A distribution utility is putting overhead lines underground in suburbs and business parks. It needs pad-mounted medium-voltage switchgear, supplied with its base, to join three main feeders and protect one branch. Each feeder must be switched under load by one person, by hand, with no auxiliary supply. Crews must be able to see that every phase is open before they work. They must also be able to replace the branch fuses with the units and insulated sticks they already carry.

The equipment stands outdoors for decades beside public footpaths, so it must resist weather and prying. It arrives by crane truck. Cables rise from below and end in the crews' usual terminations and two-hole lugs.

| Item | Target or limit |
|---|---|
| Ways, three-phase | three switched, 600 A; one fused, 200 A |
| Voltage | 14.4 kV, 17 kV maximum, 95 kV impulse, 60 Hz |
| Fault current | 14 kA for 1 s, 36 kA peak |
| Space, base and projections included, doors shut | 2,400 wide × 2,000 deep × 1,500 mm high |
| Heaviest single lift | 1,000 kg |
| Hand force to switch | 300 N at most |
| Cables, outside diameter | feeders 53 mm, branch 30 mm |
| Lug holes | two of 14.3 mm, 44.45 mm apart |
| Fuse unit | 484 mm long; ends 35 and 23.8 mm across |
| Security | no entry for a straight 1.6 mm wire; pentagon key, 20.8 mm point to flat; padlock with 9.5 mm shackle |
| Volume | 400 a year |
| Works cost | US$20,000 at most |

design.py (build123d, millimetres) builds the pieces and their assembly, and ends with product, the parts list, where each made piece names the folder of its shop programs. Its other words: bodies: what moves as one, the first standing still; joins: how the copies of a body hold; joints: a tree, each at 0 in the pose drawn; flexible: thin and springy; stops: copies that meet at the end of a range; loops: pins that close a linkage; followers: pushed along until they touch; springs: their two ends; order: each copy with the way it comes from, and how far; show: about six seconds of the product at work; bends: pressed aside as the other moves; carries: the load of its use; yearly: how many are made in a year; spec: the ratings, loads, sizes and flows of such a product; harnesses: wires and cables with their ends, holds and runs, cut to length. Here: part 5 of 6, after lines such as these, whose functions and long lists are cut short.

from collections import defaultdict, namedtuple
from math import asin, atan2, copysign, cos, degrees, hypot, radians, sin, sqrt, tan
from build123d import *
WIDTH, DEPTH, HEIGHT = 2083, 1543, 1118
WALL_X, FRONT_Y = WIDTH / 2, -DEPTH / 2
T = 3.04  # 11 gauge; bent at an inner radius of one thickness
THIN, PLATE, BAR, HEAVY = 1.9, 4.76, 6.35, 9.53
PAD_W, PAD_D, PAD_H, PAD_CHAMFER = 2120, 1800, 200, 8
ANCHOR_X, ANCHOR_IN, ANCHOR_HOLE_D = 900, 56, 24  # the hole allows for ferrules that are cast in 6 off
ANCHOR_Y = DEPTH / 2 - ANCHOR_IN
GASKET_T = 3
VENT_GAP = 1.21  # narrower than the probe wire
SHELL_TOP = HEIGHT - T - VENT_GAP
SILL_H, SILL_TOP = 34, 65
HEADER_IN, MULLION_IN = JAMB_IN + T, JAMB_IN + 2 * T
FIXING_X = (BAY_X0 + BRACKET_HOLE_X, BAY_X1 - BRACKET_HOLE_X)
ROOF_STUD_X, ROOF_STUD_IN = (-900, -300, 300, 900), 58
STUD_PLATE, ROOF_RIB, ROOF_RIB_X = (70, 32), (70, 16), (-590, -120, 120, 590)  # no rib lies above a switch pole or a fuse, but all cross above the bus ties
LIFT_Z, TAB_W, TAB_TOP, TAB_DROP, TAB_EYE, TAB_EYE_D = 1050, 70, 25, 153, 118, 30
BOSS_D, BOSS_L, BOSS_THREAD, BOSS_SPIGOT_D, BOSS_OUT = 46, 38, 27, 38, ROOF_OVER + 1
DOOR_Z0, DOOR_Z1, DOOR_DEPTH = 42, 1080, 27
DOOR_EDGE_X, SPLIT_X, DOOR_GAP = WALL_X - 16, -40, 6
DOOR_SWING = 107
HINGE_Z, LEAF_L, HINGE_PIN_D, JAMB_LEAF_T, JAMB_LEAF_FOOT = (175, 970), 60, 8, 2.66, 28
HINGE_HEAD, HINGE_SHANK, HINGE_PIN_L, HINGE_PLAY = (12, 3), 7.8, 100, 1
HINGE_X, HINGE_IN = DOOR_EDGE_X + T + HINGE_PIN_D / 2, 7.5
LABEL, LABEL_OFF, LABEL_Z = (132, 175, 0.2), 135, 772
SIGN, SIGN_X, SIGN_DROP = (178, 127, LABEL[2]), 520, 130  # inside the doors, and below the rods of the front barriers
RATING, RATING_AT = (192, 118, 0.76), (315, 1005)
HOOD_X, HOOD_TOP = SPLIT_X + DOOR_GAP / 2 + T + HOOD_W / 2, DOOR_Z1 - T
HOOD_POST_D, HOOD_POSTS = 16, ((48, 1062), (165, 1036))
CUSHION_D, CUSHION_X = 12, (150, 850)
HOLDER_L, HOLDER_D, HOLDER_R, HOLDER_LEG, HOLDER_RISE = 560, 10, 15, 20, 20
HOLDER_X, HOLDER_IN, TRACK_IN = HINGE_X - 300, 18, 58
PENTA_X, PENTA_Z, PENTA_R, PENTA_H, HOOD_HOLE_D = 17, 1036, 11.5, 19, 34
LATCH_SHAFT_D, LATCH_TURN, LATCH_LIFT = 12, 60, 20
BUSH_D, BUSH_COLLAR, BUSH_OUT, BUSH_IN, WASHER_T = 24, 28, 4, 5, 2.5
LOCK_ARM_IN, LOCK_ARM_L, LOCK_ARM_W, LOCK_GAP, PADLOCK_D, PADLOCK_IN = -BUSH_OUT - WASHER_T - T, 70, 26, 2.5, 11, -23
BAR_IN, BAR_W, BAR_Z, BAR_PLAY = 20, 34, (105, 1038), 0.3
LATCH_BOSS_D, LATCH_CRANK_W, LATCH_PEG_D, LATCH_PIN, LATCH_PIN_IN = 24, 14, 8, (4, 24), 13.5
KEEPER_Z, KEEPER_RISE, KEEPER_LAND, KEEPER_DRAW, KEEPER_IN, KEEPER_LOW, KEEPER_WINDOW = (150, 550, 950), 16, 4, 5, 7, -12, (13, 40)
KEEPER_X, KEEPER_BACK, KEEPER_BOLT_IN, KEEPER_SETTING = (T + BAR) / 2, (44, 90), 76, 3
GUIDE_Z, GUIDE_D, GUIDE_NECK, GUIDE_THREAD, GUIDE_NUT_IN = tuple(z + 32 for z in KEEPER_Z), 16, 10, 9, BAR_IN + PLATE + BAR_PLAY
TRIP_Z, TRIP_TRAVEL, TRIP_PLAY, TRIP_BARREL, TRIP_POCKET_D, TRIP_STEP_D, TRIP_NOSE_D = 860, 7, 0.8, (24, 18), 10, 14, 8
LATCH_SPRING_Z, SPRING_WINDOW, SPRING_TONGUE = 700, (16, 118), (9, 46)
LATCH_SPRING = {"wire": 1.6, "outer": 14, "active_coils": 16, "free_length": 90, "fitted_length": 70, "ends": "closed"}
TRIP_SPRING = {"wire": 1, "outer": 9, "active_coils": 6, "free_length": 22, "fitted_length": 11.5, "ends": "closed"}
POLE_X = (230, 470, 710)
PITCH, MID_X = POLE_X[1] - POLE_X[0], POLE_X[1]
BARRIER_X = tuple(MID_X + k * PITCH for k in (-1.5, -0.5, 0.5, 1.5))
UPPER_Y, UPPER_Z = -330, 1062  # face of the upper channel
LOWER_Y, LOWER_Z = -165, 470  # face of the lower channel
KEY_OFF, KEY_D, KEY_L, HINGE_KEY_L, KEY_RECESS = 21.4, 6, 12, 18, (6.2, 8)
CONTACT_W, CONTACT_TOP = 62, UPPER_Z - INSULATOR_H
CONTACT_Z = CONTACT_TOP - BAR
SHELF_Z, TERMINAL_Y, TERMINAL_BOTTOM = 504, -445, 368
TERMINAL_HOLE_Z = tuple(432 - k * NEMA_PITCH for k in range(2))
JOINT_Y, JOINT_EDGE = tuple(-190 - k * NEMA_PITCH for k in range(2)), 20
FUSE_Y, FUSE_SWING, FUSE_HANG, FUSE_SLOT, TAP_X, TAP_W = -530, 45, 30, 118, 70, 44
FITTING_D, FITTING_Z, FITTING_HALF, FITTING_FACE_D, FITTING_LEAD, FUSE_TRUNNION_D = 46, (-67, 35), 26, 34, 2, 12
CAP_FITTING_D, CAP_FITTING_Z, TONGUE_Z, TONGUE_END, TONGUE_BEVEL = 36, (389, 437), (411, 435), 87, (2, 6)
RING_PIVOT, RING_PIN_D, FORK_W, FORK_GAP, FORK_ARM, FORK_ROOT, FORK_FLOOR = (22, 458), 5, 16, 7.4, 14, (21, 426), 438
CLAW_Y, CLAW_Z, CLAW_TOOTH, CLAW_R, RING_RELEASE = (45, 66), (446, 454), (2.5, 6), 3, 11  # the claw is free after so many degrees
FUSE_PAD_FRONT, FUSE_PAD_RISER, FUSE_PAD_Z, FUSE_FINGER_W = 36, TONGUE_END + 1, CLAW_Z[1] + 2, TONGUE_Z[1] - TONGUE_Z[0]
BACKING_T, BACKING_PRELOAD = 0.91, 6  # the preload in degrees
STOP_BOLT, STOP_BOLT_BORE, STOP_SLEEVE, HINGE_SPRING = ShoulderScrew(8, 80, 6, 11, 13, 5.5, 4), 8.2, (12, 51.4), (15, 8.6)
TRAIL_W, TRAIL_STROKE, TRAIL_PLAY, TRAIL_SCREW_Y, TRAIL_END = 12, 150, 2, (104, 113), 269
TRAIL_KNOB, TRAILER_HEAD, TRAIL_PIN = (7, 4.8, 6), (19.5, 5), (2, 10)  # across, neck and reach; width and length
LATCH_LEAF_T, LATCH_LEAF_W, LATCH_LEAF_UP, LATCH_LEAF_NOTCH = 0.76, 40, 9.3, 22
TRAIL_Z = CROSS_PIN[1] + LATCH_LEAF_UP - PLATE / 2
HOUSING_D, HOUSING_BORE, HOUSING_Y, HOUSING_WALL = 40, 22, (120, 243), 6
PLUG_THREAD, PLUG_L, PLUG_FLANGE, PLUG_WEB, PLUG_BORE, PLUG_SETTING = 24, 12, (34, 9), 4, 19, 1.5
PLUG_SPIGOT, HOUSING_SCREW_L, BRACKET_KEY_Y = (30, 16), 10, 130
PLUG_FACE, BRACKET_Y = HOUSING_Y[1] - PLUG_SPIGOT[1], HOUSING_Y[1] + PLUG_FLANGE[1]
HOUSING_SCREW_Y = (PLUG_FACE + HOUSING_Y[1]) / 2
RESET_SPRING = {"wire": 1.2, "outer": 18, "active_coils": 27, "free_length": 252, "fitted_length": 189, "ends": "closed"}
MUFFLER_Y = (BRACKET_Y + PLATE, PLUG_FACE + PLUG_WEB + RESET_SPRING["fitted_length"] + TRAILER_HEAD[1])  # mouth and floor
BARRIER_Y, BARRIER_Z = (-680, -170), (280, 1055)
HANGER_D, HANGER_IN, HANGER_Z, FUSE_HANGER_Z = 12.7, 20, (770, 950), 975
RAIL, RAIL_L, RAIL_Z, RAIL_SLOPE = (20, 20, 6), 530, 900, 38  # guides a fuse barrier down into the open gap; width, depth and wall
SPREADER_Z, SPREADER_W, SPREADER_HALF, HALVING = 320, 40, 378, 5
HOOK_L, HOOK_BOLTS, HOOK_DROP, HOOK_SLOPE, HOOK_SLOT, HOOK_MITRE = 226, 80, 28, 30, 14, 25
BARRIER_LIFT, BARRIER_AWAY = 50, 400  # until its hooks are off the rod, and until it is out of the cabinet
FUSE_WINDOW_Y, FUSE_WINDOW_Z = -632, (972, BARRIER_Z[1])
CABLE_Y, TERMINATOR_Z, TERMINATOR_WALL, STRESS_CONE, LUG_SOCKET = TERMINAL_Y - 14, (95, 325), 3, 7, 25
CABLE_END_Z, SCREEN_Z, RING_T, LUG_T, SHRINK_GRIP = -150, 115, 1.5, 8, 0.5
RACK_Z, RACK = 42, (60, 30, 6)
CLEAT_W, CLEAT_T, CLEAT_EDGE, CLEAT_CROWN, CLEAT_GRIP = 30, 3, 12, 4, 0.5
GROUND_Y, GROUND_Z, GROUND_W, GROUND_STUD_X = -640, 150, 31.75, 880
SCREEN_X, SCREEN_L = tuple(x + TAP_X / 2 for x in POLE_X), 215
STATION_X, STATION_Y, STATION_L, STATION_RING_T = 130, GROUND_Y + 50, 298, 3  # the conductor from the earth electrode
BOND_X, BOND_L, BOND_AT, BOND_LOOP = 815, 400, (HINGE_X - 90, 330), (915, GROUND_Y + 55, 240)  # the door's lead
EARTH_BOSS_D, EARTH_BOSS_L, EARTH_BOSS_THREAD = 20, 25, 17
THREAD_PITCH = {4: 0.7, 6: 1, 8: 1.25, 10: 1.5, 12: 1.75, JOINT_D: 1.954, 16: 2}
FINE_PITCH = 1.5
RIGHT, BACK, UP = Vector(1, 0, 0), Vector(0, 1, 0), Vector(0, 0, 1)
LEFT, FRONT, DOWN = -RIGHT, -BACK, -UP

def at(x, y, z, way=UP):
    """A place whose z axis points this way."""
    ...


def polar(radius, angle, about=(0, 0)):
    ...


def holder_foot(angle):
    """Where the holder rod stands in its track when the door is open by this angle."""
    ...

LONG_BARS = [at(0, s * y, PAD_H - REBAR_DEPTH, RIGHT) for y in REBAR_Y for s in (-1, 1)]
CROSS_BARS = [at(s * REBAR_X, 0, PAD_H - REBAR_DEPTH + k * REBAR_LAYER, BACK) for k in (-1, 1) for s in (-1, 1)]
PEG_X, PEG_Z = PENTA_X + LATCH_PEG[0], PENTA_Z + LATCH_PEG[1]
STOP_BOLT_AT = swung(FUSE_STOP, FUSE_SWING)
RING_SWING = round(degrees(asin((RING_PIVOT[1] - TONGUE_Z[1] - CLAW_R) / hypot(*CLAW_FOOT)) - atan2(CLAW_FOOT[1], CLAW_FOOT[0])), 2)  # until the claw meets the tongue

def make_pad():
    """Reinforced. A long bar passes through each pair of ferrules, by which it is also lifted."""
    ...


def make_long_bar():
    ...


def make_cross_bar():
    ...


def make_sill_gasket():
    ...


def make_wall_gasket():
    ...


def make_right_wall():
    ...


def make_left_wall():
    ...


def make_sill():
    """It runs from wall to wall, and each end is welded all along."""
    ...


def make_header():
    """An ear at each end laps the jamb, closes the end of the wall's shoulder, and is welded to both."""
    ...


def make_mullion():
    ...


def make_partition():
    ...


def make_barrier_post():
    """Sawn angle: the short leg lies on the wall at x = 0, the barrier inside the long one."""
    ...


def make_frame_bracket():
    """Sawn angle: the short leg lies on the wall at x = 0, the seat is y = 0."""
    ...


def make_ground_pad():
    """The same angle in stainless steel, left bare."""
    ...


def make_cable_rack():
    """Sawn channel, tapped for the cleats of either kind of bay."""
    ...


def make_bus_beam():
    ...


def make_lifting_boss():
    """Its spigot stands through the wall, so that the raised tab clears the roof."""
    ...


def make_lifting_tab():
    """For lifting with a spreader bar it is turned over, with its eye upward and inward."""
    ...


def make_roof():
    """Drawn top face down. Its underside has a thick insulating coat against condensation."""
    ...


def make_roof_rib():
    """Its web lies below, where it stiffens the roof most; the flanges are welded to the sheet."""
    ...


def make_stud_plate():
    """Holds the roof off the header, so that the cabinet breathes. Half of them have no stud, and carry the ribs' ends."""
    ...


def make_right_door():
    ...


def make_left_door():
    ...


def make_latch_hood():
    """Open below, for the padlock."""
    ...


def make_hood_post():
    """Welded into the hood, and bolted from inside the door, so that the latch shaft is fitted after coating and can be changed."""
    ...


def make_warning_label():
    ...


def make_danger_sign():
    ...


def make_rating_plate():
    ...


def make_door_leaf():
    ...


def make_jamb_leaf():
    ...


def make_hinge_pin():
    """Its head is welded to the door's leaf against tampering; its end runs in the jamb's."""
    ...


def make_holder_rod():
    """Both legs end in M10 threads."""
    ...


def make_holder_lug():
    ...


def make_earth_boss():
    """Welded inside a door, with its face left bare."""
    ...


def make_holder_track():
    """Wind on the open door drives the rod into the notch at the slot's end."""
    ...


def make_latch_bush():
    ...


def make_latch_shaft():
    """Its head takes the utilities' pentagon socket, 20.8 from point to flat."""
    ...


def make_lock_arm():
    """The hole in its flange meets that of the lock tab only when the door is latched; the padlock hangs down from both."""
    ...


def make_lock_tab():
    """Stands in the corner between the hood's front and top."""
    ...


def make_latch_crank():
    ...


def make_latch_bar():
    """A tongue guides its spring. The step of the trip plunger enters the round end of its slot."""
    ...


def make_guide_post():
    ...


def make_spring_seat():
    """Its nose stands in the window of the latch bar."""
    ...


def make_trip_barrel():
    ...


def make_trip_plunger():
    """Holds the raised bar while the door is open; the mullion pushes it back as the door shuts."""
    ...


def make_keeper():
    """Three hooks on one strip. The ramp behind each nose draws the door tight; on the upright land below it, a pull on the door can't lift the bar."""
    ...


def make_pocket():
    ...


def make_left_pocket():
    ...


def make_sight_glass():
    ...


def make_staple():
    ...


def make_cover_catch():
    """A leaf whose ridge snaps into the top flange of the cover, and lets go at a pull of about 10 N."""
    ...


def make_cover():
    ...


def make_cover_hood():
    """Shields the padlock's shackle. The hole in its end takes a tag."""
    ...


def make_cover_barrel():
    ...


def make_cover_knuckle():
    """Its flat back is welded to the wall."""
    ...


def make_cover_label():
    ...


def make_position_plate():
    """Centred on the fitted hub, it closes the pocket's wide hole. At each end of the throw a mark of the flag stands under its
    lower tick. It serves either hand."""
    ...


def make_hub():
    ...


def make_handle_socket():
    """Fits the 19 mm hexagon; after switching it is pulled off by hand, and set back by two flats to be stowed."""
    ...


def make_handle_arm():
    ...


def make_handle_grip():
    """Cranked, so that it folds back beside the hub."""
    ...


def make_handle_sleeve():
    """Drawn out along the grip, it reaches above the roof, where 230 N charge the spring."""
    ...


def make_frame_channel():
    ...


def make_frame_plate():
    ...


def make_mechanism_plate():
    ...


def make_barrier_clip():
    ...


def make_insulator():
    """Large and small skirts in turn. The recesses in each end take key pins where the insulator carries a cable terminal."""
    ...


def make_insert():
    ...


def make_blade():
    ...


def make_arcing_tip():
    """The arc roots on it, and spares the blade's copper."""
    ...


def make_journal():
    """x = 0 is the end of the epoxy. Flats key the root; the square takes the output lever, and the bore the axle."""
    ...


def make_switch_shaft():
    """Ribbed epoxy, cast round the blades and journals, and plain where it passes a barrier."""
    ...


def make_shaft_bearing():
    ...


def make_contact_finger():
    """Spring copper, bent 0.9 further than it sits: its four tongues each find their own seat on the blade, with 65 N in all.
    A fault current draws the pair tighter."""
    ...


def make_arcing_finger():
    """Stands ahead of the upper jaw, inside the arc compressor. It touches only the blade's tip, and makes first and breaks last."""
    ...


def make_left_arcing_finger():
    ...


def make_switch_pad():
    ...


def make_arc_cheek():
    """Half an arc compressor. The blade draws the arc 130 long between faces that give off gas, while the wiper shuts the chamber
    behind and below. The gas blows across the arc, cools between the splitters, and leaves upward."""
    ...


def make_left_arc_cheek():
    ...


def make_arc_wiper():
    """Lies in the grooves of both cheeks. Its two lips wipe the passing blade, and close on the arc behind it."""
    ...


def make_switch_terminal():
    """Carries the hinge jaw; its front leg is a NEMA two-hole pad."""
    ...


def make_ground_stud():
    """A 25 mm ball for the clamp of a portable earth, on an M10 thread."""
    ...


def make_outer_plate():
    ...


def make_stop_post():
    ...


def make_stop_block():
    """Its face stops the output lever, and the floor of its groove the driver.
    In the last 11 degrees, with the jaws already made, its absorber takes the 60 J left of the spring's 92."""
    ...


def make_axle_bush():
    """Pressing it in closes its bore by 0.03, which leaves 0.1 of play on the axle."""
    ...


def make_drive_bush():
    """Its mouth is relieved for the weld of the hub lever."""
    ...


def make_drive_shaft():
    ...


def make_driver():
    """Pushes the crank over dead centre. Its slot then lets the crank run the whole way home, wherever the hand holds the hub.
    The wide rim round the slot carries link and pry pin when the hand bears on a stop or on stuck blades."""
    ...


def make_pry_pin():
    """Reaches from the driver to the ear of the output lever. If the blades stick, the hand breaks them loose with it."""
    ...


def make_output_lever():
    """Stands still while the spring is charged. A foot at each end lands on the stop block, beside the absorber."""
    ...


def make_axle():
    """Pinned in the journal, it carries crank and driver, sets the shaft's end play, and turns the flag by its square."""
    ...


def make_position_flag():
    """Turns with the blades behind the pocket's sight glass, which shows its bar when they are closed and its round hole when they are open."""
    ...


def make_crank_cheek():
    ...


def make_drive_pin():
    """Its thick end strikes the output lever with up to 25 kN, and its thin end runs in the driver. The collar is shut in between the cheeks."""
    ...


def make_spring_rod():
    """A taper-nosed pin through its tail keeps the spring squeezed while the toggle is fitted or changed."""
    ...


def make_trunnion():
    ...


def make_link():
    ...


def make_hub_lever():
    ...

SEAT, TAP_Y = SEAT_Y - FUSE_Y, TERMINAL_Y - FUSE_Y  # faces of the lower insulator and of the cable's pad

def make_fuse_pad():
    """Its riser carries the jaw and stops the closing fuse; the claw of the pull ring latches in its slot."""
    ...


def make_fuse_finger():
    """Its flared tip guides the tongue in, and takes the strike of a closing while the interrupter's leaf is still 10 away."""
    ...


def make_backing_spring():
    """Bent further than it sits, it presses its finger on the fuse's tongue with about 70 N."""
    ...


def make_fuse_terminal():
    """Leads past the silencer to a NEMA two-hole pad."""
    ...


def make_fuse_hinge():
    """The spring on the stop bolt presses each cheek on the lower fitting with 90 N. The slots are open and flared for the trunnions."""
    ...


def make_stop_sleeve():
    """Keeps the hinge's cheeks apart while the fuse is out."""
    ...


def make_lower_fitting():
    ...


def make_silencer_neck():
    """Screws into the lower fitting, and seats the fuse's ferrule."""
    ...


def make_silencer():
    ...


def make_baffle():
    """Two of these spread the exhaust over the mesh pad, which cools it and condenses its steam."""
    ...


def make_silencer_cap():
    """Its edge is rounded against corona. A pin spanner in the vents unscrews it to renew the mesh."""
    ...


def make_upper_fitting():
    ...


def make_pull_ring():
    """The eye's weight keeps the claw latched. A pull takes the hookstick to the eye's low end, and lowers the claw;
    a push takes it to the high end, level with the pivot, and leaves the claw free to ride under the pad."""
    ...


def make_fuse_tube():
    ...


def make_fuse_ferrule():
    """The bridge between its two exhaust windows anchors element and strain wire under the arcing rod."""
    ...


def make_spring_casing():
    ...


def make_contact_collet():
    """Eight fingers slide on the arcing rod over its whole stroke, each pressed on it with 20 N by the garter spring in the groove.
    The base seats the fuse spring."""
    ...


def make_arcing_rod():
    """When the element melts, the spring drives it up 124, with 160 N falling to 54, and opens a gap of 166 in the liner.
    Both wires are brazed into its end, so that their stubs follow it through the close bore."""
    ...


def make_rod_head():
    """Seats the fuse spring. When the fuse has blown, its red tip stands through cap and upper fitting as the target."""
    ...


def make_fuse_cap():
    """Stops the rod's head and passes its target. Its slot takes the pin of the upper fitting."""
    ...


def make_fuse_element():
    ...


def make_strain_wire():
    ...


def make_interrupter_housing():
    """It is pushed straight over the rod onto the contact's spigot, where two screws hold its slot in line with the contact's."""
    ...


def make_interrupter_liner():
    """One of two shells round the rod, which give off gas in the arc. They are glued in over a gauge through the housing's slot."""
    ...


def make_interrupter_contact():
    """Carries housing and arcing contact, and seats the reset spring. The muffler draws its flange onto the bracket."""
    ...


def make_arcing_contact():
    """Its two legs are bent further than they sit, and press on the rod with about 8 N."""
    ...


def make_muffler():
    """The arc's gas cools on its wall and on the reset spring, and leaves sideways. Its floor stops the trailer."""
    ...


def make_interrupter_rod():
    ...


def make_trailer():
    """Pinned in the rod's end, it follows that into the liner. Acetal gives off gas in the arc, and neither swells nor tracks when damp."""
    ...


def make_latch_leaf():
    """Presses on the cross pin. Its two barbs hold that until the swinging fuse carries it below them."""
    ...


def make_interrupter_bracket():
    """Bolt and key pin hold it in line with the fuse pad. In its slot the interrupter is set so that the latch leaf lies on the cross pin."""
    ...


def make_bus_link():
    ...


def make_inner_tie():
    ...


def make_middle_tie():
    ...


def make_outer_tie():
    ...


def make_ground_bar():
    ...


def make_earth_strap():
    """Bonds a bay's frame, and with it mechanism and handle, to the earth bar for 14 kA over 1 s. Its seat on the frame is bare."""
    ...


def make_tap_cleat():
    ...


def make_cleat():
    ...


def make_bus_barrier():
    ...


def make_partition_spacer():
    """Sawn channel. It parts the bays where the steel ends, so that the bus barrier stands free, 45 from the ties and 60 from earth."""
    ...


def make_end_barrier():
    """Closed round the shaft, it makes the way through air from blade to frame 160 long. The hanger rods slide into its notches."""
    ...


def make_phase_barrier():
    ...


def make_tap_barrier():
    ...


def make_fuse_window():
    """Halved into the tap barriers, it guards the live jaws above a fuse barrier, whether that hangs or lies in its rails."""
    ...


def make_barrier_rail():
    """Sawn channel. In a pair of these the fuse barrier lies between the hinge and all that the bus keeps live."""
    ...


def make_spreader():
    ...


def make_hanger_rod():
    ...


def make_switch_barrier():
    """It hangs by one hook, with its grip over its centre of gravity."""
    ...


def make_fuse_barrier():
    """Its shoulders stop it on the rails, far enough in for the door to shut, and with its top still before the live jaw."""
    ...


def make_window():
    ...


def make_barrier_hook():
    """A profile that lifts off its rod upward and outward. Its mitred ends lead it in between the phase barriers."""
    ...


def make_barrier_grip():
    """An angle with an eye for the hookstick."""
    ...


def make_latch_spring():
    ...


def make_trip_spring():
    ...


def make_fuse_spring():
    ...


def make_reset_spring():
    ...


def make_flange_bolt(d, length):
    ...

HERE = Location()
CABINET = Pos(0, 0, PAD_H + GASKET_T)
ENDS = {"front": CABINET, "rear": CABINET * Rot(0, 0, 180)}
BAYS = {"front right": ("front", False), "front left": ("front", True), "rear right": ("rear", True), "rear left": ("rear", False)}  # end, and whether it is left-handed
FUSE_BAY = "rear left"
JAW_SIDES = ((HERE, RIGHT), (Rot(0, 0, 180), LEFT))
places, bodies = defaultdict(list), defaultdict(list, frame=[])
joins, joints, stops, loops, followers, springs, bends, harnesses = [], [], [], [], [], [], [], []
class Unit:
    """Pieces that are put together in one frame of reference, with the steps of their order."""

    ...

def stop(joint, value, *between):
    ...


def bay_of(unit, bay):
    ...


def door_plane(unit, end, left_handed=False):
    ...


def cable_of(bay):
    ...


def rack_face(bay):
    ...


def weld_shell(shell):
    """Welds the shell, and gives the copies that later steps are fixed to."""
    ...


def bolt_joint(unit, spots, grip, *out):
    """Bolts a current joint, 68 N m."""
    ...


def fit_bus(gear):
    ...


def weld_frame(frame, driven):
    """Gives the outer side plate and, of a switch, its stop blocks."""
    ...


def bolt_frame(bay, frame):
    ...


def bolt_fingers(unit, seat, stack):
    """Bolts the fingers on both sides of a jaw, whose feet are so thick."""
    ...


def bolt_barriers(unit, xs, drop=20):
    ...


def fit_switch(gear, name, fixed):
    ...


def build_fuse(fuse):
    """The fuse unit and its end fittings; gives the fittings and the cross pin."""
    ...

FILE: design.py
def build_interrupter(breaker, trail):
    """Gives the latch leaf."""
    seat = PLUG_FACE + PLUG_WEB
    contact = breaker.put("Interrupter contact", HERE)
    breaker.put("Arcing contact", Pos(0, PLUG_FACE, 0), FRONT * 30, solder=contact)
    breaker.put("Interrupter bracket", HERE, BACK * 30)
    spring = breaker.put("Reset spring", at(0, seat, 0, BACK), 70)
    slider = breaker.aside("rod")
    rod = slider.put("Interrupter rod", HERE, body=trail)
    trailer = slider.put("Trailer", HERE, 20, body=trail)
    slider.put("Spring pin 2x10", at(0, TRAIL_END - TRAIL_KNOB[2], 0, RIGHT), 20, body=trail, press=[rod, trailer])
    breaker.take(slider, BACK * 370)
    muffler = breaker.put("Muffler", HERE, BACK * 170)
    chamber = breaker.aside("chamber")
    housing = chamber.put("Interrupter housing", HERE)
    for turn in (0, 180):
        chamber.put("Interrupter liner", Rot(0, turn, 0), BACK * 130, glue=housing)
    breaker.take(chamber, FRONT * 190)
    for way in (LEFT, RIGHT):
        breaker.put("Housing screw", at(way.X * HOUSING_D / 2, HOUSING_SCREW_Y, 0, way), 30)
    leaf = breaker.put("Latch leaf", Pos(0, 0, PLATE / 2), 30, body=trail)
    breaker.put("Leaf screw", [at(0, y, PLATE / 2 + LATCH_LEAF_T) for y in TRAIL_SCREW_Y], 30, body=trail)  # with thread locker
    breaker.joint(trail, "slide", "frame", (0, seat, 0), FRONT, TRAIL_STROKE)
    breaker.spring(spring, "frame", (0, seat, 0), trail, (0, seat + RESET_SPRING["fitted_length"], 0))
    stop(trail, 0, trailer, muffler)
    return leaf


def fit_fuse_hinge(mount, name):
    """Two pins through hinge and terminal enter the insulator, and hold the fuse upright within half a degree."""
    keyed, face = mount.aside(name), SEAT - BAR - PLATE
    pinned = [keyed.put("Fuse terminal", HERE), keyed.put("Fuse hinge", HERE, FRONT * 200)]
    keyed.put("Hinge key", [at(x, face + HINGE_KEY_L / 2, 0, BACK) for x in (-KEY_OFF, KEY_OFF)], 20, press=pinned)
    mount.take(keyed, FRONT * 200)
    mount.put("Bolt M10x30", at(0, face, 0, FRONT), 200)


def fit_stop_bolt(mount):
    """Its nut seats on the shoulder, whose length sets the spring to 150 N. Gives the sleeve."""
    seat = FITTING_HALF + PLATE - STOP_BOLT.length
    spacer = mount.put("Stop sleeve", at(FITTING_HALF, *STOP_BOLT_AT, LEFT), FRONT * 200)
    mount.put("Stop bolt", at(seat, *STOP_BOLT_AT, RIGHT), 95, FRONT * 200)
    mount.put("Hinge spring", at(seat, *STOP_BOLT_AT, RIGHT), -35, FRONT * 200)
    mount.put("Nut M6", at(seat, *STOP_BOLT_AT, LEFT), 20, FRONT * 200)
    return spacer


def build_fuse_jaw(contact):
    """Gives the pad."""
    pad, seat = contact.put("Fuse pad", Pos(0, 0, CONTACT_Z)), Plane((0, FUSE_Y + FUSE_PAD_RISER, LOWER_Z + sum(TONGUE_Z) / 2), RIGHT, FRONT).location
    for turn, way in JAW_SIDES:
        contact.put("Fuse finger", seat * turn, way * 50)
        contact.put("Backing spring", seat * turn * Pos(0, 0, THIN), way * 50)
    bolt_fingers(contact, seat, THIN + BACKING_T)
    contact.put("Key pin", at(0, FUSE_Y + BRACKET_KEY_Y, CONTACT_TOP - KEY_L / 2, DOWN), 20, press=pad)
    return pad


def fit_fuses(gear, name, access):
    bay = bay_of(gear, name)
    frame = bay.aside("mounting")
    weld_frame(frame, driven=False)
    mounts = []
    for n, x in enumerate(POLE_X, 1):
        pole, mount, trail = frame.within(Pos(x, 0, 0)), frame.within(Pos(x, FUSE_Y, LOWER_Z)), f"interrupter {n}"
        fit_fuse_hinge(mount, f"hinge {n}")
        stop_bolt = fit_stop_bolt(mount)
        mount.put("Ground stud", at(TAP_X, TAP_Y, 0, FRONT), 160)
        mount.put("Nut M10", at(TAP_X, TAP_Y + BAR, 0, BACK), 20, DOWN * 130)
        contact = pole.aside(f"upper contact {n}")
        pad = build_fuse_jaw(contact)
        pole.take(contact, FRONT * 400)
        breaker = mount.aside(trail, Pos(0, 0, TRAIL_Z))
        leaf = build_interrupter(breaker, trail)
        mount.take(breaker, DOWN * 80, FRONT * 400)
        pole.put("Bolt M10x30", at(0, UPPER_Y, CONTACT_Z - PLATE, DOWN), 32, RIGHT * 60, FRONT * 250)
        mounts.append((trail, leaf, pad, stop_bolt))
    bolt_frame(bay, frame)
    for n, (x, (trail, leaf, pad, stop_bolt)) in enumerate(zip(POLE_X, mounts), 1):
        fuse, pull = Unit(f"fuse {n}", bay.frame, origin=Pos(x, FUSE_Y, LOWER_Z)), f"pull ring {n}"
        lower, upper, cross_pin = build_fuse(fuse)
        bay.take(fuse, Vector(0, *polar(21, FUSE_SLOT)), FRONT * 500)
        bay.steps[-1]["turn"] = {"at": fuse.point(0, 0, 0), "axis": fuse.way(RIGHT), "angle": FUSE_HANG}
        mount = bay.within(fuse.origin)
        ring = mount.put("Pull ring", HERE, FRONT * 32, UP * 40, FRONT * 400, body=pull)
        bay.steps[-1]["turn"] = {"at": fuse.point(0, *RING_PIVOT), "axis": fuse.way(LEFT), "angle": RING_RELEASE}
        mount.put("Ring pin", at(0, *RING_PIVOT, RIGHT), 30, FRONT * 400, body=fuse.name, press=upper)
        fuse.joint(fuse.name, "hinge", "frame", (0, 0, 0), RIGHT, FUSE_SWING, after={**access, f"fuse barrier {n}": BARRIER_AWAY, pull: RING_SWING}, holds_by=[ring, pad])
        fuse.joint(pull, "hinge", fuse.name, (0, *RING_PIVOT), LEFT, RING_SWING, holds_by="hand")
        followers.append({"joint": trail, "between": [leaf, cross_pin], "toward": -1})
        stop(fuse.name, FUSE_SWING, lower, stop_bolt)
        stop(pull, 0, ring, upper)
        stop(pull, RING_SWING, ring, upper)


def finish_bay(gear, name, access):
    """Bus joints and barriers."""
    bay = bay_of(gear, name)
    bolt_joint(bay, [at(x, y, CONTACT_TOP) for x in POLE_X for y in JOINT_Y], 2 * BAR, RIGHT * 60, UP * 350)
    rack, front = bay.aside("barriers"), BARRIER_Y[0]
    spreader = rack.put("Spreader", Pos(MID_X, front, SPREADER_Z))
    piece, xs, hangers = ("Tap barrier", BARRIER_X, [FUSE_HANGER_Z]) if name == FUSE_BAY else ("Phase barrier", BARRIER_X[1:3], HANGER_Z)
    barriers = rack.put(piece, [Pos(x, 0, 0) for x in xs], BACK * 60, glue=spreader)
    rods = rack.put("Hanger rod", [Pos(MID_X, front + HANGER_IN, z) for z in hangers], RIGHT * 800, glue=barriers)
    if name == FUSE_BAY:
        rack.put("Fuse window", Pos(MID_X, FUSE_WINDOW_Y, 0), UP * 100, glue=barriers)
        mouth, down = front + RAIL[0] / 2 * sin(radians(RAIL_SLOPE)) + 0.5, Vector(0, *polar(1, -RAIL_SLOPE))
        for way, sides in ((RIGHT, zip(xs[:-1], barriers)), (LEFT, zip(xs[1:], barriers[1:]))):
            for x, barrier in sides:
                rack.put("Barrier rail", Plane((x + way.X * PLATE / 2, mouth, RAIL_Z), way.cross(down), down).location, way * 20, BACK * 600, glue=barrier)
    bay.take(rack, FRONT * 650)
    bolt_barriers(bay, xs, 92 if name == FUSE_BAY else 20)
    if name == FUSE_BAY:
        panels = [("Fuse barrier", f"fuse barrier {n}", x, FUSE_HANGER_Z, (0,)) for n, x in enumerate(POLE_X, 1)]
        removal = {"span": BARRIER_AWAY, "lifts_off": True, "comes_out": True, "holds_by": "hand"}  # taken out with a hookstick
    else:
        removal = {"span": BARRIER_LIFT, "loose": True}
        panels = [("Window", None, MID_X, HANGER_Z[1], (-PITCH, PITCH)), ("Switch barrier", f"{name} barrier", MID_X, HANGER_Z[0], (0,))]
    lift = Vector(0, *polar(1, 180 - HOOK_SLOPE))
    for piece, body, x, z, hooks in panels:
        spots = [Pos(dx, HANGER_IN, z) for dx in hooks]
        if body:
            panel = bay.aside(f"{piece.lower()} {x}", Pos(x, front, 0))
            board = panel.put(piece, HERE, body=body)
            panel.put("Danger sign", Pos(0, -PLATE, z - SIGN_DROP), FRONT * 30, body=body, glue=board)
            panel.put("Barrier hook", spots, BACK * 30, body=body)
            panel.put("Barrier grip", [Pos(dx, -PLATE, z - HOOK_DROP) for dx in hooks], FRONT * 30, body=body)
            panel.joint(body, "slide", "frame", (0, HANGER_IN, z), lift, after=access, **removal)
            bay.take(panel, lift * 30, FRONT * 150)
        else:
            panel = bay.within(Pos(x, front, 0))
            panel.put("Barrier hook", spots, lift * 30, FRONT * 150, glue=rods[-1])
            panel.put(piece, HERE, FRONT * 150)
        panel.put("Long nylon bolt" if body else "Nylon bolt", [at(dx + s * HOOK_BOLTS / 2, -PLATE * (2 if body else 1), z - HOOK_DROP, FRONT) for dx in hooks for s in (-1, 1)], 150, body=body)


def build_latch(leaf, door, body):
    """The three-point latch inside a right door."""
    latch, slide, trip = (f"{leaf.name.split()[0]} {part}" for part in ("latch", "latch bar", "trip"))
    head = Pos(PENTA_X, 0, PENTA_Z)
    leaf.put("Latch bush", head, FRONT * 20, body=body, weld=door)
    posts = leaf.put("Guide post", [Pos(0, 0, z) for z in GUIDE_Z], BACK * 40, body=body, weld=door)
    seat_z = LATCH_SPRING_Z + LATCH_SPRING["fitted_length"]
    leaf.put("Spring seat", Pos(0, 0, seat_z), BACK * 40, body=body, weld=door)
    leaf.put("Trip barrel", at(0, 0, TRIP_Z, BACK), 40, body=body, weld=door)
    key = leaf.aside("actuator", head)
    shaft = key.put("Latch shaft", HERE, body=latch)
    key.put("Lock arm", HERE, BACK * 50, body=latch, weld=shaft)
    key.put("Thrust washer", at(0, -BUSH_OUT, 0, FRONT), -50, body=latch)
    leaf.take(key, FRONT * 50)
    guard = leaf.aside("hood")
    hood = guard.put("Latch hood", Pos(HOOD_X, 0, HOOD_TOP), body=body)
    guard.put("Lock tab", Pos(PENTA_X + LOCK_ARM_L + LOCK_GAP, 0, PENTA_Z), DOWN * 90, body=body, weld=hood)
    guard.put("Hood post", [at(x, 0, z, BACK) for x, z in HOOD_POSTS], 50, body=body, weld=hood)
    leaf.take(guard, FRONT * 50)
    leaf.put("Bolt M8x16", [at(x, T, z, BACK) for x, z in HOOD_POSTS], 50, body=body)
    leaf.put("Thrust washer", head * at(0, BUSH_IN + 0.1, 0, BACK), 40, body=latch)
    crank = leaf.put("Latch crank", head, BACK * 40, body=latch)
    leaf.put("Spring pin 4x24", head * Pos(0, LATCH_PIN_IN, 0), -40, BACK * 40, body=latch, press=[crank, shaft])
    pusher = leaf.put("Trip spring", at(0, T, TRIP_Z, BACK), 40, body=body)
    plunger = leaf.put("Trip plunger", at(0, 0, TRIP_Z, BACK), 40, body=trip)
    middle = BAR_IN + PLATE / 2
    bolt = leaf.aside("bar")
    bar = bolt.put("Latch bar", Pos(0, BAR_IN, 0), body=slide)
    spring = bolt.put("Latch spring", Pos(0, middle, LATCH_SPRING_Z), SPRING_TONGUE[1] + 1, BACK * 20, body=slide)
    leaf.take(bolt, BACK * 40)
    leaf.put("Nut M6", [at(0, GUIDE_NUT_IN, z, BACK) for z in GUIDE_Z], 20, body=body)  # with thread locker
    leaf.put("Rating plate", Pos(RATING_AT[0], 0, RATING_AT[1]), FRONT * 50, body=body, glue=door)
    leaf.joint(latch, "hinge", body, (PENTA_X, 0, PENTA_Z), BACK, LATCH_TURN)
    leaf.joint(slide, "slide", body, (0, middle, GUIDE_Z[1]), UP)
    leaf.loop(slide, latch, (PEG_X, middle, PEG_Z), BACK, type="slot", along=leaf.way(RIGHT))
    leaf.spring(spring, slide, (0, middle, LATCH_SPRING_Z), body, (0, middle, seat_z))
    leaf.joint(trip, "slide", body, (0, middle, TRIP_Z), BACK, TRIP_TRAVEL, after={latch: LATCH_TURN, body: DOOR_SWING})
    leaf.spring(pusher, body, (0, T, TRIP_Z), trip, (0, T + TRIP_SPRING["fitted_length"], TRIP_Z))
    stop(latch, 0, bar, posts[1])
    stop(latch, LATCH_TURN, bar, posts[1])
    stop(trip, TRIP_TRAVEL, plunger, bar)


def fit_keeper(face):
    """Its bolts have play in the partition, so that it is set to the hung door."""
    face.put("Keeper", Pos(KEEPER_X, 0, 0), DOWN * KEEPER_RISE, BACK * 35, UP * 75, BACK * 150, RIGHT * 25, DOWN * 1050)
    for z in reversed(KEEPER_Z):
        face.put("Bolt M8x16", at(-T / 2, KEEPER_BOLT_IN, z, LEFT), 16.5, BACK * 20, LEFT * 26, DOWN * 1000)


def hang_door(gear, bay, fixed):
    """The door's leaves lie between those of the jamb, so that it can't be lifted off its keepers."""
    end, left = BAYS[bay]
    hand = "left" if left else "right"
    body, holder = f"{end} {hand} door", f"{end} {hand} holder"
    face = door_plane(gear, end, left)
    leaf = face.aside(f"{hand} door")
    door = door_plane(leaf, end).put(f"{hand.title()} door", HERE, body=body)
    knuckles = leaf.put("Door leaf", [Pos(HINGE_X, HINGE_IN, z + s * LEAF_L / 2) for z, s in zip(HINGE_Z, (1, -1))], RIGHT * 30, body=body, weld=door)
    leaf.put("Holder lug", Pos(HOLDER_X, HOLDER_IN, SILL_TOP + HOLDER_RISE - PLATE / 2), BACK * 40, body=body, weld=door)
    leaf.put("Earth boss", at(BOND_AT[0], T, BOND_AT[1], BACK), 40, body=body, weld=door)
    if not left:
        build_latch(leaf, door, body)
    leaf.put("Warning label", Pos(LABEL_OFF + (-SPLIT_X if left else SPLIT_X), 0, LABEL_Z), FRONT * 50, body=body, glue=door)
    leaf.put("Danger sign", Pos(SIGN_X, T, LABEL_Z) * Rot(0, 0, 180), BACK * 50, body=body, glue=door)
    cushions = face.put("Cushion", [at(x, HEADER_IN, DOOR_Z1 - T / 2, BACK) for x in CUSHION_X], -40, glue=fixed[end, "header"])
    face.put("Cushion", at(CUSHION_X[0], HEADER_IN, DOOR_Z0 + T / 2, BACK), -40, glue=fixed[end, "sill"])
    face.take(leaf, FRONT * 100)
    for z, way, knuckle in zip(HINGE_Z, (UP, DOWN), knuckles):
        face.put("Hinge pin", at(HINGE_X, HINGE_IN, z + way.Z * LEAF_L, way), HINGE_PIN_L + 10, RIGHT * 60, body=body, weld=knuckle)
    if not left:
        fit_keeper(face)
    pivot, foot = (HOLDER_X, HOLDER_IN, SILL_TOP), (holder_foot(0), TRACK_IN, SILL_TOP)
    rod = face.put("Holder rod", Pos(*pivot) * Rot(0, 0, degrees(atan2(foot[1] - pivot[1], foot[0] - pivot[0])) - 90), 22, BACK * 80, DOWN * 200, body=holder)
    face.put("Lock nut", Pos(0, 0, HOLDER_RISE - PLATE - 1) * at(*pivot, DOWN), 16, RIGHT * 40, UP * 20, BACK * 90, DOWN * 200, body=holder)
    face.put("Lock nut", Pos(0, 0, -PLATE - 1) * at(*foot, DOWN), 16, BACK * 50, DOWN * 200, body=holder)
    bond_door(gear, bay, body)
    first = {f"{end} latch": LATCH_TURN, **({f"{end} right door": DOOR_SWING} if left else {})}
    face.joint(body, "hinge", "frame", (HINGE_X, HINGE_IN, HINGE_Z[0]), UP, DOOR_SWING, after=first)
    face.joint(holder, "hinge", body, pivot, UP)
    face.loop("frame", holder, foot, UP, type="slot", along=face.way(RIGHT))
    stop(body, 0, door, cushions[0])
    stop(body, DOOR_SWING, rod, fixed[bay, "track"])


def on_earth_bar(bay, bolt, d, x, out):
    """The ring terminal under a bolt of the earth bar."""
    return {"on": bolt, "by": f"ring M{d}", "at": bay.point(x, GROUND_Y - HEAVY, GROUND_Z), "out": bay.way(out), "row": bay.way(FRONT)}


def terminate_cables(gear, name):
    """Three cables on their terminals, and the earth bar with their screens and the station earth."""
    bay, fused, cable = bay_of(gear, name), name == FUSE_BAY, cable_of(name)
    kit = ("Tap lug", "Tap terminator", "Tap cleat") if fused else ("Cable lug", "Terminator", "Cleat")
    cable_x, terminations = [x + TAP_X * fused for x in POLE_X], []
    for x in cable_x:
        end = bay.aside(f"termination {x}", Pos(x, TERMINAL_Y, 0))
        lug = end.put(kit[0], HERE)
        terminator = end.put(kit[1], Pos(0, CABLE_Y - TERMINAL_Y, 0), -40, press=lug)
        bay.take(end, FRONT * 450)
        bolt_joint(bay, [at(x, TERMINAL_Y - LUG_T, z, FRONT) for z in TERMINAL_HOLE_Z], LUG_T + BAR, RIGHT * 45, DOWN * 150)
        terminations.append((lug, terminator, bay.put(kit[2], rack_face(name) * Pos(x, 0, 0), FRONT * 60)))
        bay.put("Bolt M6x12", [rack_face(name) * at(x + s * cable.cleat_bolts / 2, -CLEAT_T, 0, FRONT) for s in (-1, 1)], 60)
    face = GROUND_Y - HEAVY
    bay.put("Ground bar", Pos(0, GROUND_Y, GROUND_Z), FRONT * 150)
    bay.put("Bolt M10x20", at(FIXING_X[0], face, GROUND_Z, FRONT), 160)
    bay.put("Earth strap", Pos(FIXING_X[1], 0, 0), FRONT * 650)
    bay.put("Bolt M10x25", [at(FIXING_X[1], y - PLATE, z, FRONT) for y, z in ((face, GROUND_Z), (LOWER_Y, LOWER_Z))], 650)
    bay.put("Ground stud", at(GROUND_STUD_X, face, GROUND_Z, FRONT), 160)
    station = bay.put("Bolt M10x25", at(STATION_X, face - STATION_RING_T, GROUND_Z, FRONT), 160)
    bay.put("Nut M10", [at(x, GROUND_Y, GROUND_Z, BACK) for x in (GROUND_STUD_X, STATION_X)], 20, UP * 50, FRONT * 200)
    bolts = bay.put("Bolt M10x20", [at(x, face - STATION_RING_T, GROUND_Z, FRONT) for x in SCREEN_X], 160)
    top = TERMINATOR_Z[1] - LUG_SOCKET
    for phase, x, screen_x, (lug, terminator, saddle), bolt in zip("ABC", cable_x, SCREEN_X, terminations, bolts):
        down = bay.way(DOWN)
        harnesses.append({
            "name": f"{name} cable {phase}", "after": bolt,
            "ends": {"top": {"on": lug, "drawn": lug, "by": "ring M12", "at": bay.point(x, CABLE_Y, top), "out": down},
                     "duct": {"by": "open", "at": bay.point(x, CABLE_Y, CABLE_END_Z), "out": bay.way(UP)}},
            "holds": {"cleat": {"by": saddle, "at": bay.point(x, CABLE_Y, RACK_Z), "along": down}},
            "runs": [["top", top - RACK_Z, "cleat", RACK_Z - CABLE_END_Z, "duct"]],
            "cables": [{"kind": f"screened 15 kV cable, {cable.mm2} mm2 copper", "d": cable.d, "from": "top", "to": "duct", "amps": cable.amps}],
        })
        harnesses.append({
            "name": f"{name} screen {phase}", "after": bolt,
            "ends": {"screen": {"on": terminator, "by": "lead", "at": bay.point(x, CABLE_Y - cable.d / 2 - STRESS_CONE, SCREEN_Z), "out": bay.way(FRONT)},
                     "bar": on_earth_bar(bay, bolt, 10, screen_x, DOWN)},
            "runs": [["screen", SCREEN_L, bay.point(screen_x, GROUND_Y + 40, SCREEN_Z - 25), "bar"]],
            "wires": [["PE", "screen.1", "bar.1", f"{cable.screen_mm2} mm2 green-yellow flex"]],
        })
    harnesses.append({
        "name": f"{name} station earth", "after": bolts[0],
        "ends": {"bar": on_earth_bar(bay, station, 10, STATION_X, DOWN), "electrode": {"by": "open", "at": bay.point(STATION_X, STATION_Y, CABLE_END_Z), "out": bay.way(UP)}},
        "runs": [["bar", STATION_L, "electrode"]],
        "wires": [["PE", "bar.1", "electrode.1", "95 mm2 green-yellow"]],
    })


def bond_door(gear, name, body):
    """A flexible lead carries the door's earth past its hinges."""
    bay, face, (x, z), seat = bay_of(gear, name), door_plane(gear, *BAYS[name]), BOND_AT, T + EARTH_BOSS_L
    on_bar = bay.put("Bolt M8x16", at(BOND_X, GROUND_Y - HEAVY - RING_T, GROUND_Z, FRONT), 20, UP * 50, BACK * 100, DOWN * 300)
    on_door = face.put("Bolt M8x16", at(x, seat + RING_T, z, BACK), 200, DOWN * 400, body=body)
    harnesses.append({
        "name": f"{name} door bond", "after": on_door,
        "ends": {"bar": on_earth_bar(bay, on_bar, 8, BOND_X, UP),
                 "door": {"on": on_door, "by": "ring M8", "at": face.point(x, seat, z), "out": face.way(DOWN), "row": face.way(BACK)}},
        "runs": [["bar", BOND_L, bay.point(*BOND_LOOP), "door"]],
        "wires": [["PE", "bar.1", "door.1", "16 mm2 green-yellow flex"]],
    })


def doors_open(bay):
    end, left = BAYS[bay]
    return {f"{end} latch": LATCH_TURN, f"{end} right door": DOOR_SWING, **({f"{end} left door": DOOR_SWING} if left else {})}


def build():
    gear = Unit("gear", CABINET)
    fixed = weld_shell(gear)
    fit_bus(gear)
    for bay in BAYS:
        if bay == FUSE_BAY:
            fit_fuses(gear, bay, doors_open(bay))
        else:
            fit_switch(gear, bay, fixed)
        terminate_cables(gear, bay)
        finish_bay(gear, bay, doors_open(bay))
    top = gear.aside("roof")
    roof = top.put("Roof", Pos(0, 0, HEIGHT) * Rot(180, 0, 0))
    top.put("Roof rib", [Pos(x, 0, HEIGHT - T - ROOF_RIB[1]) for x in ROOF_RIB_X], DOWN * 50, weld=roof)
    top.put("Stud plate", [Pos(x, s * (FRONT_Y + ROOF_STUD_IN), SHELL_TOP) for s in (1, -1) for x in ROOF_RIB_X], DOWN * 40, weld=roof)  # at the ribs' ends
    studs = [Pos(x, s * (FRONT_Y + ROOF_STUD_IN), SHELL_TOP) * Rot(180, 0, 0) for s in (1, -1) for x in ROOF_STUD_X]
    for stud in studs:
        top.put("Roof stud", stud, 40, weld=top.put("Stud plate", stud * Pos(0, 0, -VENT_GAP), 40, weld=roof))
    gear.take(top, UP * 50)
    for way, row in ((FRONT, studs[:4]), (BACK, studs[4:])):
        gear.put("Roof nut", [stud * Pos(0, 0, T) for stud in row], 70, way * 100)  # their teeth cut through the coat, and earth the roof
    for bay in ("front left", "front right", "rear right", "rear left"):
        hang_door(gear, bay, fixed)
    for end in ENDS:
        side = Unit(end, ENDS[end], steps=gear.steps)
        side.put("Lifting tab", Pos(WALL_X + BOSS_OUT, 0, LIFT_Z), RIGHT * 50)
        side.put("Lifting bolt", at(WALL_X + BOSS_OUT + BAR, 0, LIFT_Z, RIGHT), 70)
    site = Unit("site", HERE)
    anchors = [Pos(x, y, PAD_H) for y in (-ANCHOR_Y, ANCHOR_Y) for x in (-ANCHOR_X, ANCHOR_X)]
    site.cast("Pad", HERE, {"Anchor ferrule": anchors, "Long bar": LONG_BARS, "Cross bar": CROSS_BARS}, reach=PAD_W)
    site.put("Stop washer", anchors, 50)
    site.take(gear, UP * 100)
    for end in ENDS:
        for piece, z, rise in (("Stop washer", T, 10), ("Anchor bolt", T + GASKET_T, 45)):
            door_plane(site, end).put(piece, [Pos(x, ANCHOR_IN, z) for x in (-ANCHOR_X, ANCHOR_X)], rise, BACK * 150, DOWN * 300)
    return site.steps


STEEL, STAINLESS, SPRING_STEEL, COPPER, SPRING_COPPER = "mild steel S235", "stainless steel 304", "stainless spring steel 301", "copper ETP", "copper CuCr1Zr"
GREEN, GREY, EPOXY, POLYESTER = "#2a5245 paint", "#9aa09e paint", "#b9bcbd plastic", "#a8382c plastic"
STRONG_STEEL, ALLOY_STEEL, STRONG_STAINLESS = "structural steel S355", "alloy steel 42CrMo4", "stainless steel 17-4PH"
ABSORBER = "industrial shock absorber M20 x 1.5, stroke 15, 73 N m"
BRIGHT, ZINC, SILVER, TIN = "stainless steel", "zinc steel", "silver", "tinned copper"


def copies(piece, shape):
    return [place * shape for place in places[piece]]


def each(units, **values):
    return {f"{unit} {joint.replace('_', ' ')}": value for unit in units for joint, value in values.items()}


def each_pole(joint, value):
    return {f"{joint} {n + 1}": value for n in range(len(POLE_X))}


def made(folder, material, finish, **more):
    return {"folder": folder, "material": material, "finish": finish, **more}


def thread(male, d, start, end, pitch=None, axis=UP):
    return {"male": male, "d": d, "pitch": pitch or THREAD_PITCH[d], "from": list(axis * start), "to": list(axis * end)}


def plug_thread(male):
    return thread(male, PLUG_THREAD, MUFFLER_Y[0], MUFFLER_Y[0] + PLUG_L, FINE_PITCH, BACK)


def bought(name, material, finish, grams, *threads):
    return {"bought": name, "material": material, "finish": finish, "grams": grams, **({"threads": list(threads)} if threads else {})}


def flange_bolt(d, length, grams):
    return bought(f"hex flange bolt M{d} x {length}, class 8.8, zinc plated, DIN 6921", "steel, class 8.8", ZINC, grams, thread(True, d, -2 * THREAD_PITCH[d], -length))


def shoulder_screw(size, grams):
    stud = thread(True, size.thread, -2 * THREAD_PITCH[size.thread], -size.thread_l)
    return bought(f"shoulder screw {size.d} x {size.length}, M{size.thread}, ISO 7379, 12.9", "alloy steel 12.9", "blackened steel", grams, stud)


def spring_pin(d, length, grams):
    return bought(f"slotted spring pin ISO 8752 {d} x {length}, heavy duty, hardened stainless", "stainless steel 420", BRIGHT, grams)


def flange_nut(d, grams, face="smooth"):
    return bought(f"flange nut M{d}, {face}, class 8, zinc plated, DIN 6923", "steel, class 8", ZINC, grams, thread(False, d, 0, d))


order = build()

if __name__ == "__main__":
    assembly = Compound(children=[
        *copies("Pad", make_pad()),  # Pad
        *copies("Long bar", make_long_bar()),  # Long bar
        *copies("Cross bar", make_cross_bar()),  # Cross bar
        *copies("Sill gasket", make_sill_gasket()),  # Sill gasket
        *copies("Wall gasket", make_wall_gasket()),  # Wall gasket
        *copies("Right wall", make_right_wall()),  # Right wall
        *copies("Left wall", make_left_wall()),  # Left wall
        *copies("Sill", make_sill()),  # Sill
        *copies("Header", make_header()),  # Header
        *copies("Mullion", make_mullion()),  # Mullion
        *copies("Partition", make_partition()),  # Partition
        *copies("Barrier post", make_barrier_post()),  # Barrier post
        *copies("Cable rack", make_cable_rack()),  # Cable rack
        *copies("Bus beam", make_bus_beam()),  # Bus beam
        *copies("Lifting boss", make_lifting_boss()),  # Lifting boss
        *copies("Lifting tab", make_lifting_tab()),  # Lifting tab
        *copies("Roof", make_roof()),  # Roof
        *copies("Roof rib", make_roof_rib()),  # Roof rib
        *copies("Stud plate", make_stud_plate()),  # Stud plate
        *copies("Right door", make_right_door()),  # Right door
        *copies("Left door", make_left_door()),  # Left door
        *copies("Latch hood", make_latch_hood()),  # Latch hood
        *copies("Hood post", make_hood_post()),  # Hood post
        *copies("Holder lug", make_holder_lug()),  # Holder lug
        *copies("Holder track", make_holder_track()),  # Holder track
        *copies("Lock tab", make_lock_tab()),  # Lock tab
        *copies("Spring seat", make_spring_seat()),  # Spring seat
        *copies("Keeper", make_keeper()),  # Keeper
        *copies("Pocket", make_pocket()),  # Pocket
        *copies("Left pocket", make_left_pocket()),  # Left pocket
        *copies("Cover", make_cover()),  # Cover
        *copies("Cover hood", make_cover_hood()),  # Cover hood
        *copies("Door leaf", make_door_leaf()),  # Door leaf
        *copies("Jamb leaf", make_jamb_leaf()),  # Jamb leaf
        *copies("Cover barrel", make_cover_barrel()),  # Cover barrel
        *copies("Cover knuckle", make_cover_knuckle()),  # Cover knuckle
        *copies("Staple", make_staple()),  # Staple
        *copies("Latch bush", make_latch_bush()),  # Latch bush
        *copies("Guide post", make_guide_post()),  # Guide post
        *copies("Trip barrel", make_trip_barrel()),  # Trip barrel
        *copies("Frame bracket", make_frame_bracket()),  # Frame bracket
        *copies("Ground pad", make_ground_pad()),  # Ground pad
        *copies("Earth boss", make_earth_boss()),  # Earth boss
        *copies("Hinge pin", make_hinge_pin()),  # Hinge pin
        *copies("Holder rod", make_holder_rod()),  # Holder rod
        *copies("Latch shaft", make_latch_shaft()),  # Latch shaft

        *copies("Lock arm", make_lock_arm()),  # Lock arm
        *copies("Latch crank", make_latch_crank()),  # Latch crank
        *copies("Hub", make_hub()),  # Hub
        *copies("Handle socket", make_handle_socket()),  # Handle socket
        *copies("Handle arm", make_handle_arm()),  # Handle arm
        *copies("Handle grip", make_handle_grip()),  # Handle grip
        *copies("Warning label", make_warning_label()),  # Warning label
        *copies("Danger sign", make_danger_sign()),  # Danger sign
        *copies("Cover label", make_cover_label()),  # Cover label
        *copies("Rating plate", make_rating_plate()),  # Rating plate
        *copies("Position plate", make_position_plate()),  # Position plate
        *copies("Position flag", make_position_flag()),  # Position flag
        *copies("Latch bar", make_latch_bar()),  # Latch bar
        *copies("Outer plate", make_outer_plate()),  # Outer plate
        *copies("Drive shaft", make_drive_shaft()),  # Drive shaft
        *copies("Driver", make_driver()),  # Driver
        *copies("Pry pin", make_pry_pin()),  # Pry pin
        *copies("Output lever", make_output_lever()),  # Output lever
        *copies("Crank cheek", make_crank_cheek()),  # Crank cheek
        *copies("Link", make_link()),  # Link
        *copies("Hub lever", make_hub_lever()),  # Hub lever
        *copies("Axle", make_axle()),  # Axle
        *copies("Spring rod", make_spring_rod()),  # Spring rod
        *copies("Trunnion", make_trunnion()),  # Trunnion
        *copies("Journal", make_journal()),  # Journal
        *copies("Frame channel", make_frame_channel()),  # Frame channel
        *copies("Frame plate", make_frame_plate()),  # Frame plate
        *copies("Mechanism plate", make_mechanism_plate()),  # Mechanism plate
        *copies("Stop post", make_stop_post()),  # Stop post
        *copies("Stop block", make_stop_block()),  # Stop block
        *copies("Barrier clip", make_barrier_clip()),  # Barrier clip
        *copies("Insulator", make_insulator()),  # Insulator
        *copies("Insert", make_insert()),  # Insert
        *copies("Contact finger", make_contact_finger()),  # Contact finger
        *copies("Arcing finger", make_arcing_finger()),  # Arcing finger
        *copies("Left arcing finger", make_left_arcing_finger()),  # Left arcing finger
        *copies("Fuse finger", make_fuse_finger()),  # Fuse finger
        *copies("Arc cheek", make_arc_cheek()),  # Arc cheek
        *copies("Left arc cheek", make_left_arc_cheek()),  # Left arc cheek
        *copies("Ground stud", make_ground_stud()),  # Ground stud
        *copies("Cleat", make_cleat()),  # Cleat
        *copies("Tap cleat", make_tap_cleat()),  # Tap cleat
        *copies("Switch shaft", make_switch_shaft()),  # Switch shaft
        *copies("Trip plunger", make_trip_plunger()),  # Trip plunger
        *copies("Fuse cap", make_fuse_cap()),  # Fuse cap
        *copies("Interrupter contact", make_interrupter_contact()),  # Interrupter contact
        *copies("Muffler", make_muffler()),  # Muffler
        *copies("Shaft bearing", make_shaft_bearing()),  # Shaft bearing
        *copies("Drive bush", make_drive_bush()),  # Drive bush
        *copies("Blade", make_blade()),  # Blade
        *copies("Arcing rod", make_arcing_rod()),  # Arcing rod
        *copies("Rod head", make_rod_head()),  # Rod head
        *copies("Interrupter rod", make_interrupter_rod()),  # Interrupter rod
        *copies("Fuse hinge", make_fuse_hinge()),  # Fuse hinge
        *copies("Stop sleeve", make_stop_sleeve()),  # Stop sleeve
        *copies("Contact collet", make_contact_collet()),  # Contact collet
        *copies("Switch pad", make_switch_pad()),  # Switch pad
        *copies("Arcing tip", make_arcing_tip()),  # Arcing tip
        *copies("Switch terminal", make_switch_terminal()),  # Switch terminal
        *copies("Fuse pad", make_fuse_pad()),  # Fuse pad
        *copies("Fuse terminal", make_fuse_terminal()),  # Fuse terminal
        *copies("Silencer", make_silencer()),  # Silencer
        *copies("Silencer neck", make_silencer_neck()),  # Silencer neck
        *copies("Silencer cap", make_silencer_cap()),  # Silencer cap
        *copies("Baffle", make_baffle()),  # Baffle
        *copies("Fuse ferrule", make_fuse_ferrule()),  # Fuse ferrule
        *copies("Spring casing", make_spring_casing()),  # Spring casing
        *copies("Interrupter bracket", make_interrupter_bracket()),  # Interrupter bracket
        *copies("Bus link", make_bus_link()),  # Bus link
        *copies("Inner tie", make_inner_tie()),  # Inner tie
        *copies("Middle tie", make_middle_tie()),  # Middle tie
        *copies("Outer tie", make_outer_tie()),  # Outer tie
        *copies("Ground bar", make_ground_bar()),  # Ground bar
        *copies("Earth strap", make_earth_strap()),  # Earth strap
        *copies("Lower fitting", make_lower_fitting()),  # Lower fitting
        *copies("Upper fitting", make_upper_fitting()),  # Upper fitting
        *copies("Pull ring", make_pull_ring()),  # Pull ring
        *copies("Fuse tube", make_fuse_tube()),  # Fuse tube
        *copies("Fuse element", make_fuse_element()),  # Fuse element
        *copies("Strain wire", make_strain_wire()),  # Strain wire
        *copies("Interrupter housing", make_interrupter_housing()),  # Interrupter housing
        *copies("Interrupter liner", make_interrupter_liner()),  # Interrupter liner
        *copies("Trailer", make_trailer()),  # Trailer
        *copies("Bus barrier", make_bus_barrier()),  # Bus barrier
        *copies("Phase barrier", make_phase_barrier()),  # Phase barrier
        *copies("End barrier", make_end_barrier()),  # End barrier
        *copies("Tap barrier", make_tap_barrier()),  # Tap barrier
        *copies("Spreader", make_spreader()),  # Spreader
        *copies("Switch barrier", make_switch_barrier()),  # Switch barrier
        *copies("Fuse barrier", make_fuse_barrier()),  # Fuse barrier
        *copies("Hanger rod", make_hanger_rod()),  # Hanger rod
        *copies("Barrier rail", make_barrier_rail()),  # Barrier rail
        *copies("Barrier hook", make_barrier_hook()),  # Barrier hook
        *copies("Barrier grip", make_barrier_grip()),  # Barrier grip
        *copies("Window", make_window()),  # Window
        *copies("Sight glass", make_sight_glass()),  # Sight glass
        *copies("Latch spring", make_latch_spring()),  # Latch spring
        *copies("Trip spring", make_trip_spring()),  # Trip spring
        *copies("Fuse spring", make_fuse_spring()),  # Fuse spring
        *copies("Reset spring", make_reset_spring()),  # Reset spring
        *copies("Arc wiper", make_arc_wiper()),  # Arc wiper
        *copies("Cover catch", make_cover_catch()),  # Cover catch
        *copies("Latch leaf", make_latch_leaf()),  # Latch leaf
        *copies("Arcing contact", make_arcing_contact()),  # Arcing contact
        *copies("Backing spring", make_backing_spring()),  # Backing spring
        *copies("Axle bush", make_axle_bush()),  # Axle bush
        *copies("Handle sleeve", make_handle_sleeve()),  # Handle sleeve
        *copies("Drive pin", make_drive_pin()),  # Drive pin
        *copies("Partition spacer", make_partition_spacer()),  # Partition spacer
        *copies("Fuse window", make_fuse_window()),  # Fuse window
        *copies("Anchor bolt", make_flange_bolt(12, 40)),  # Anchor bolt
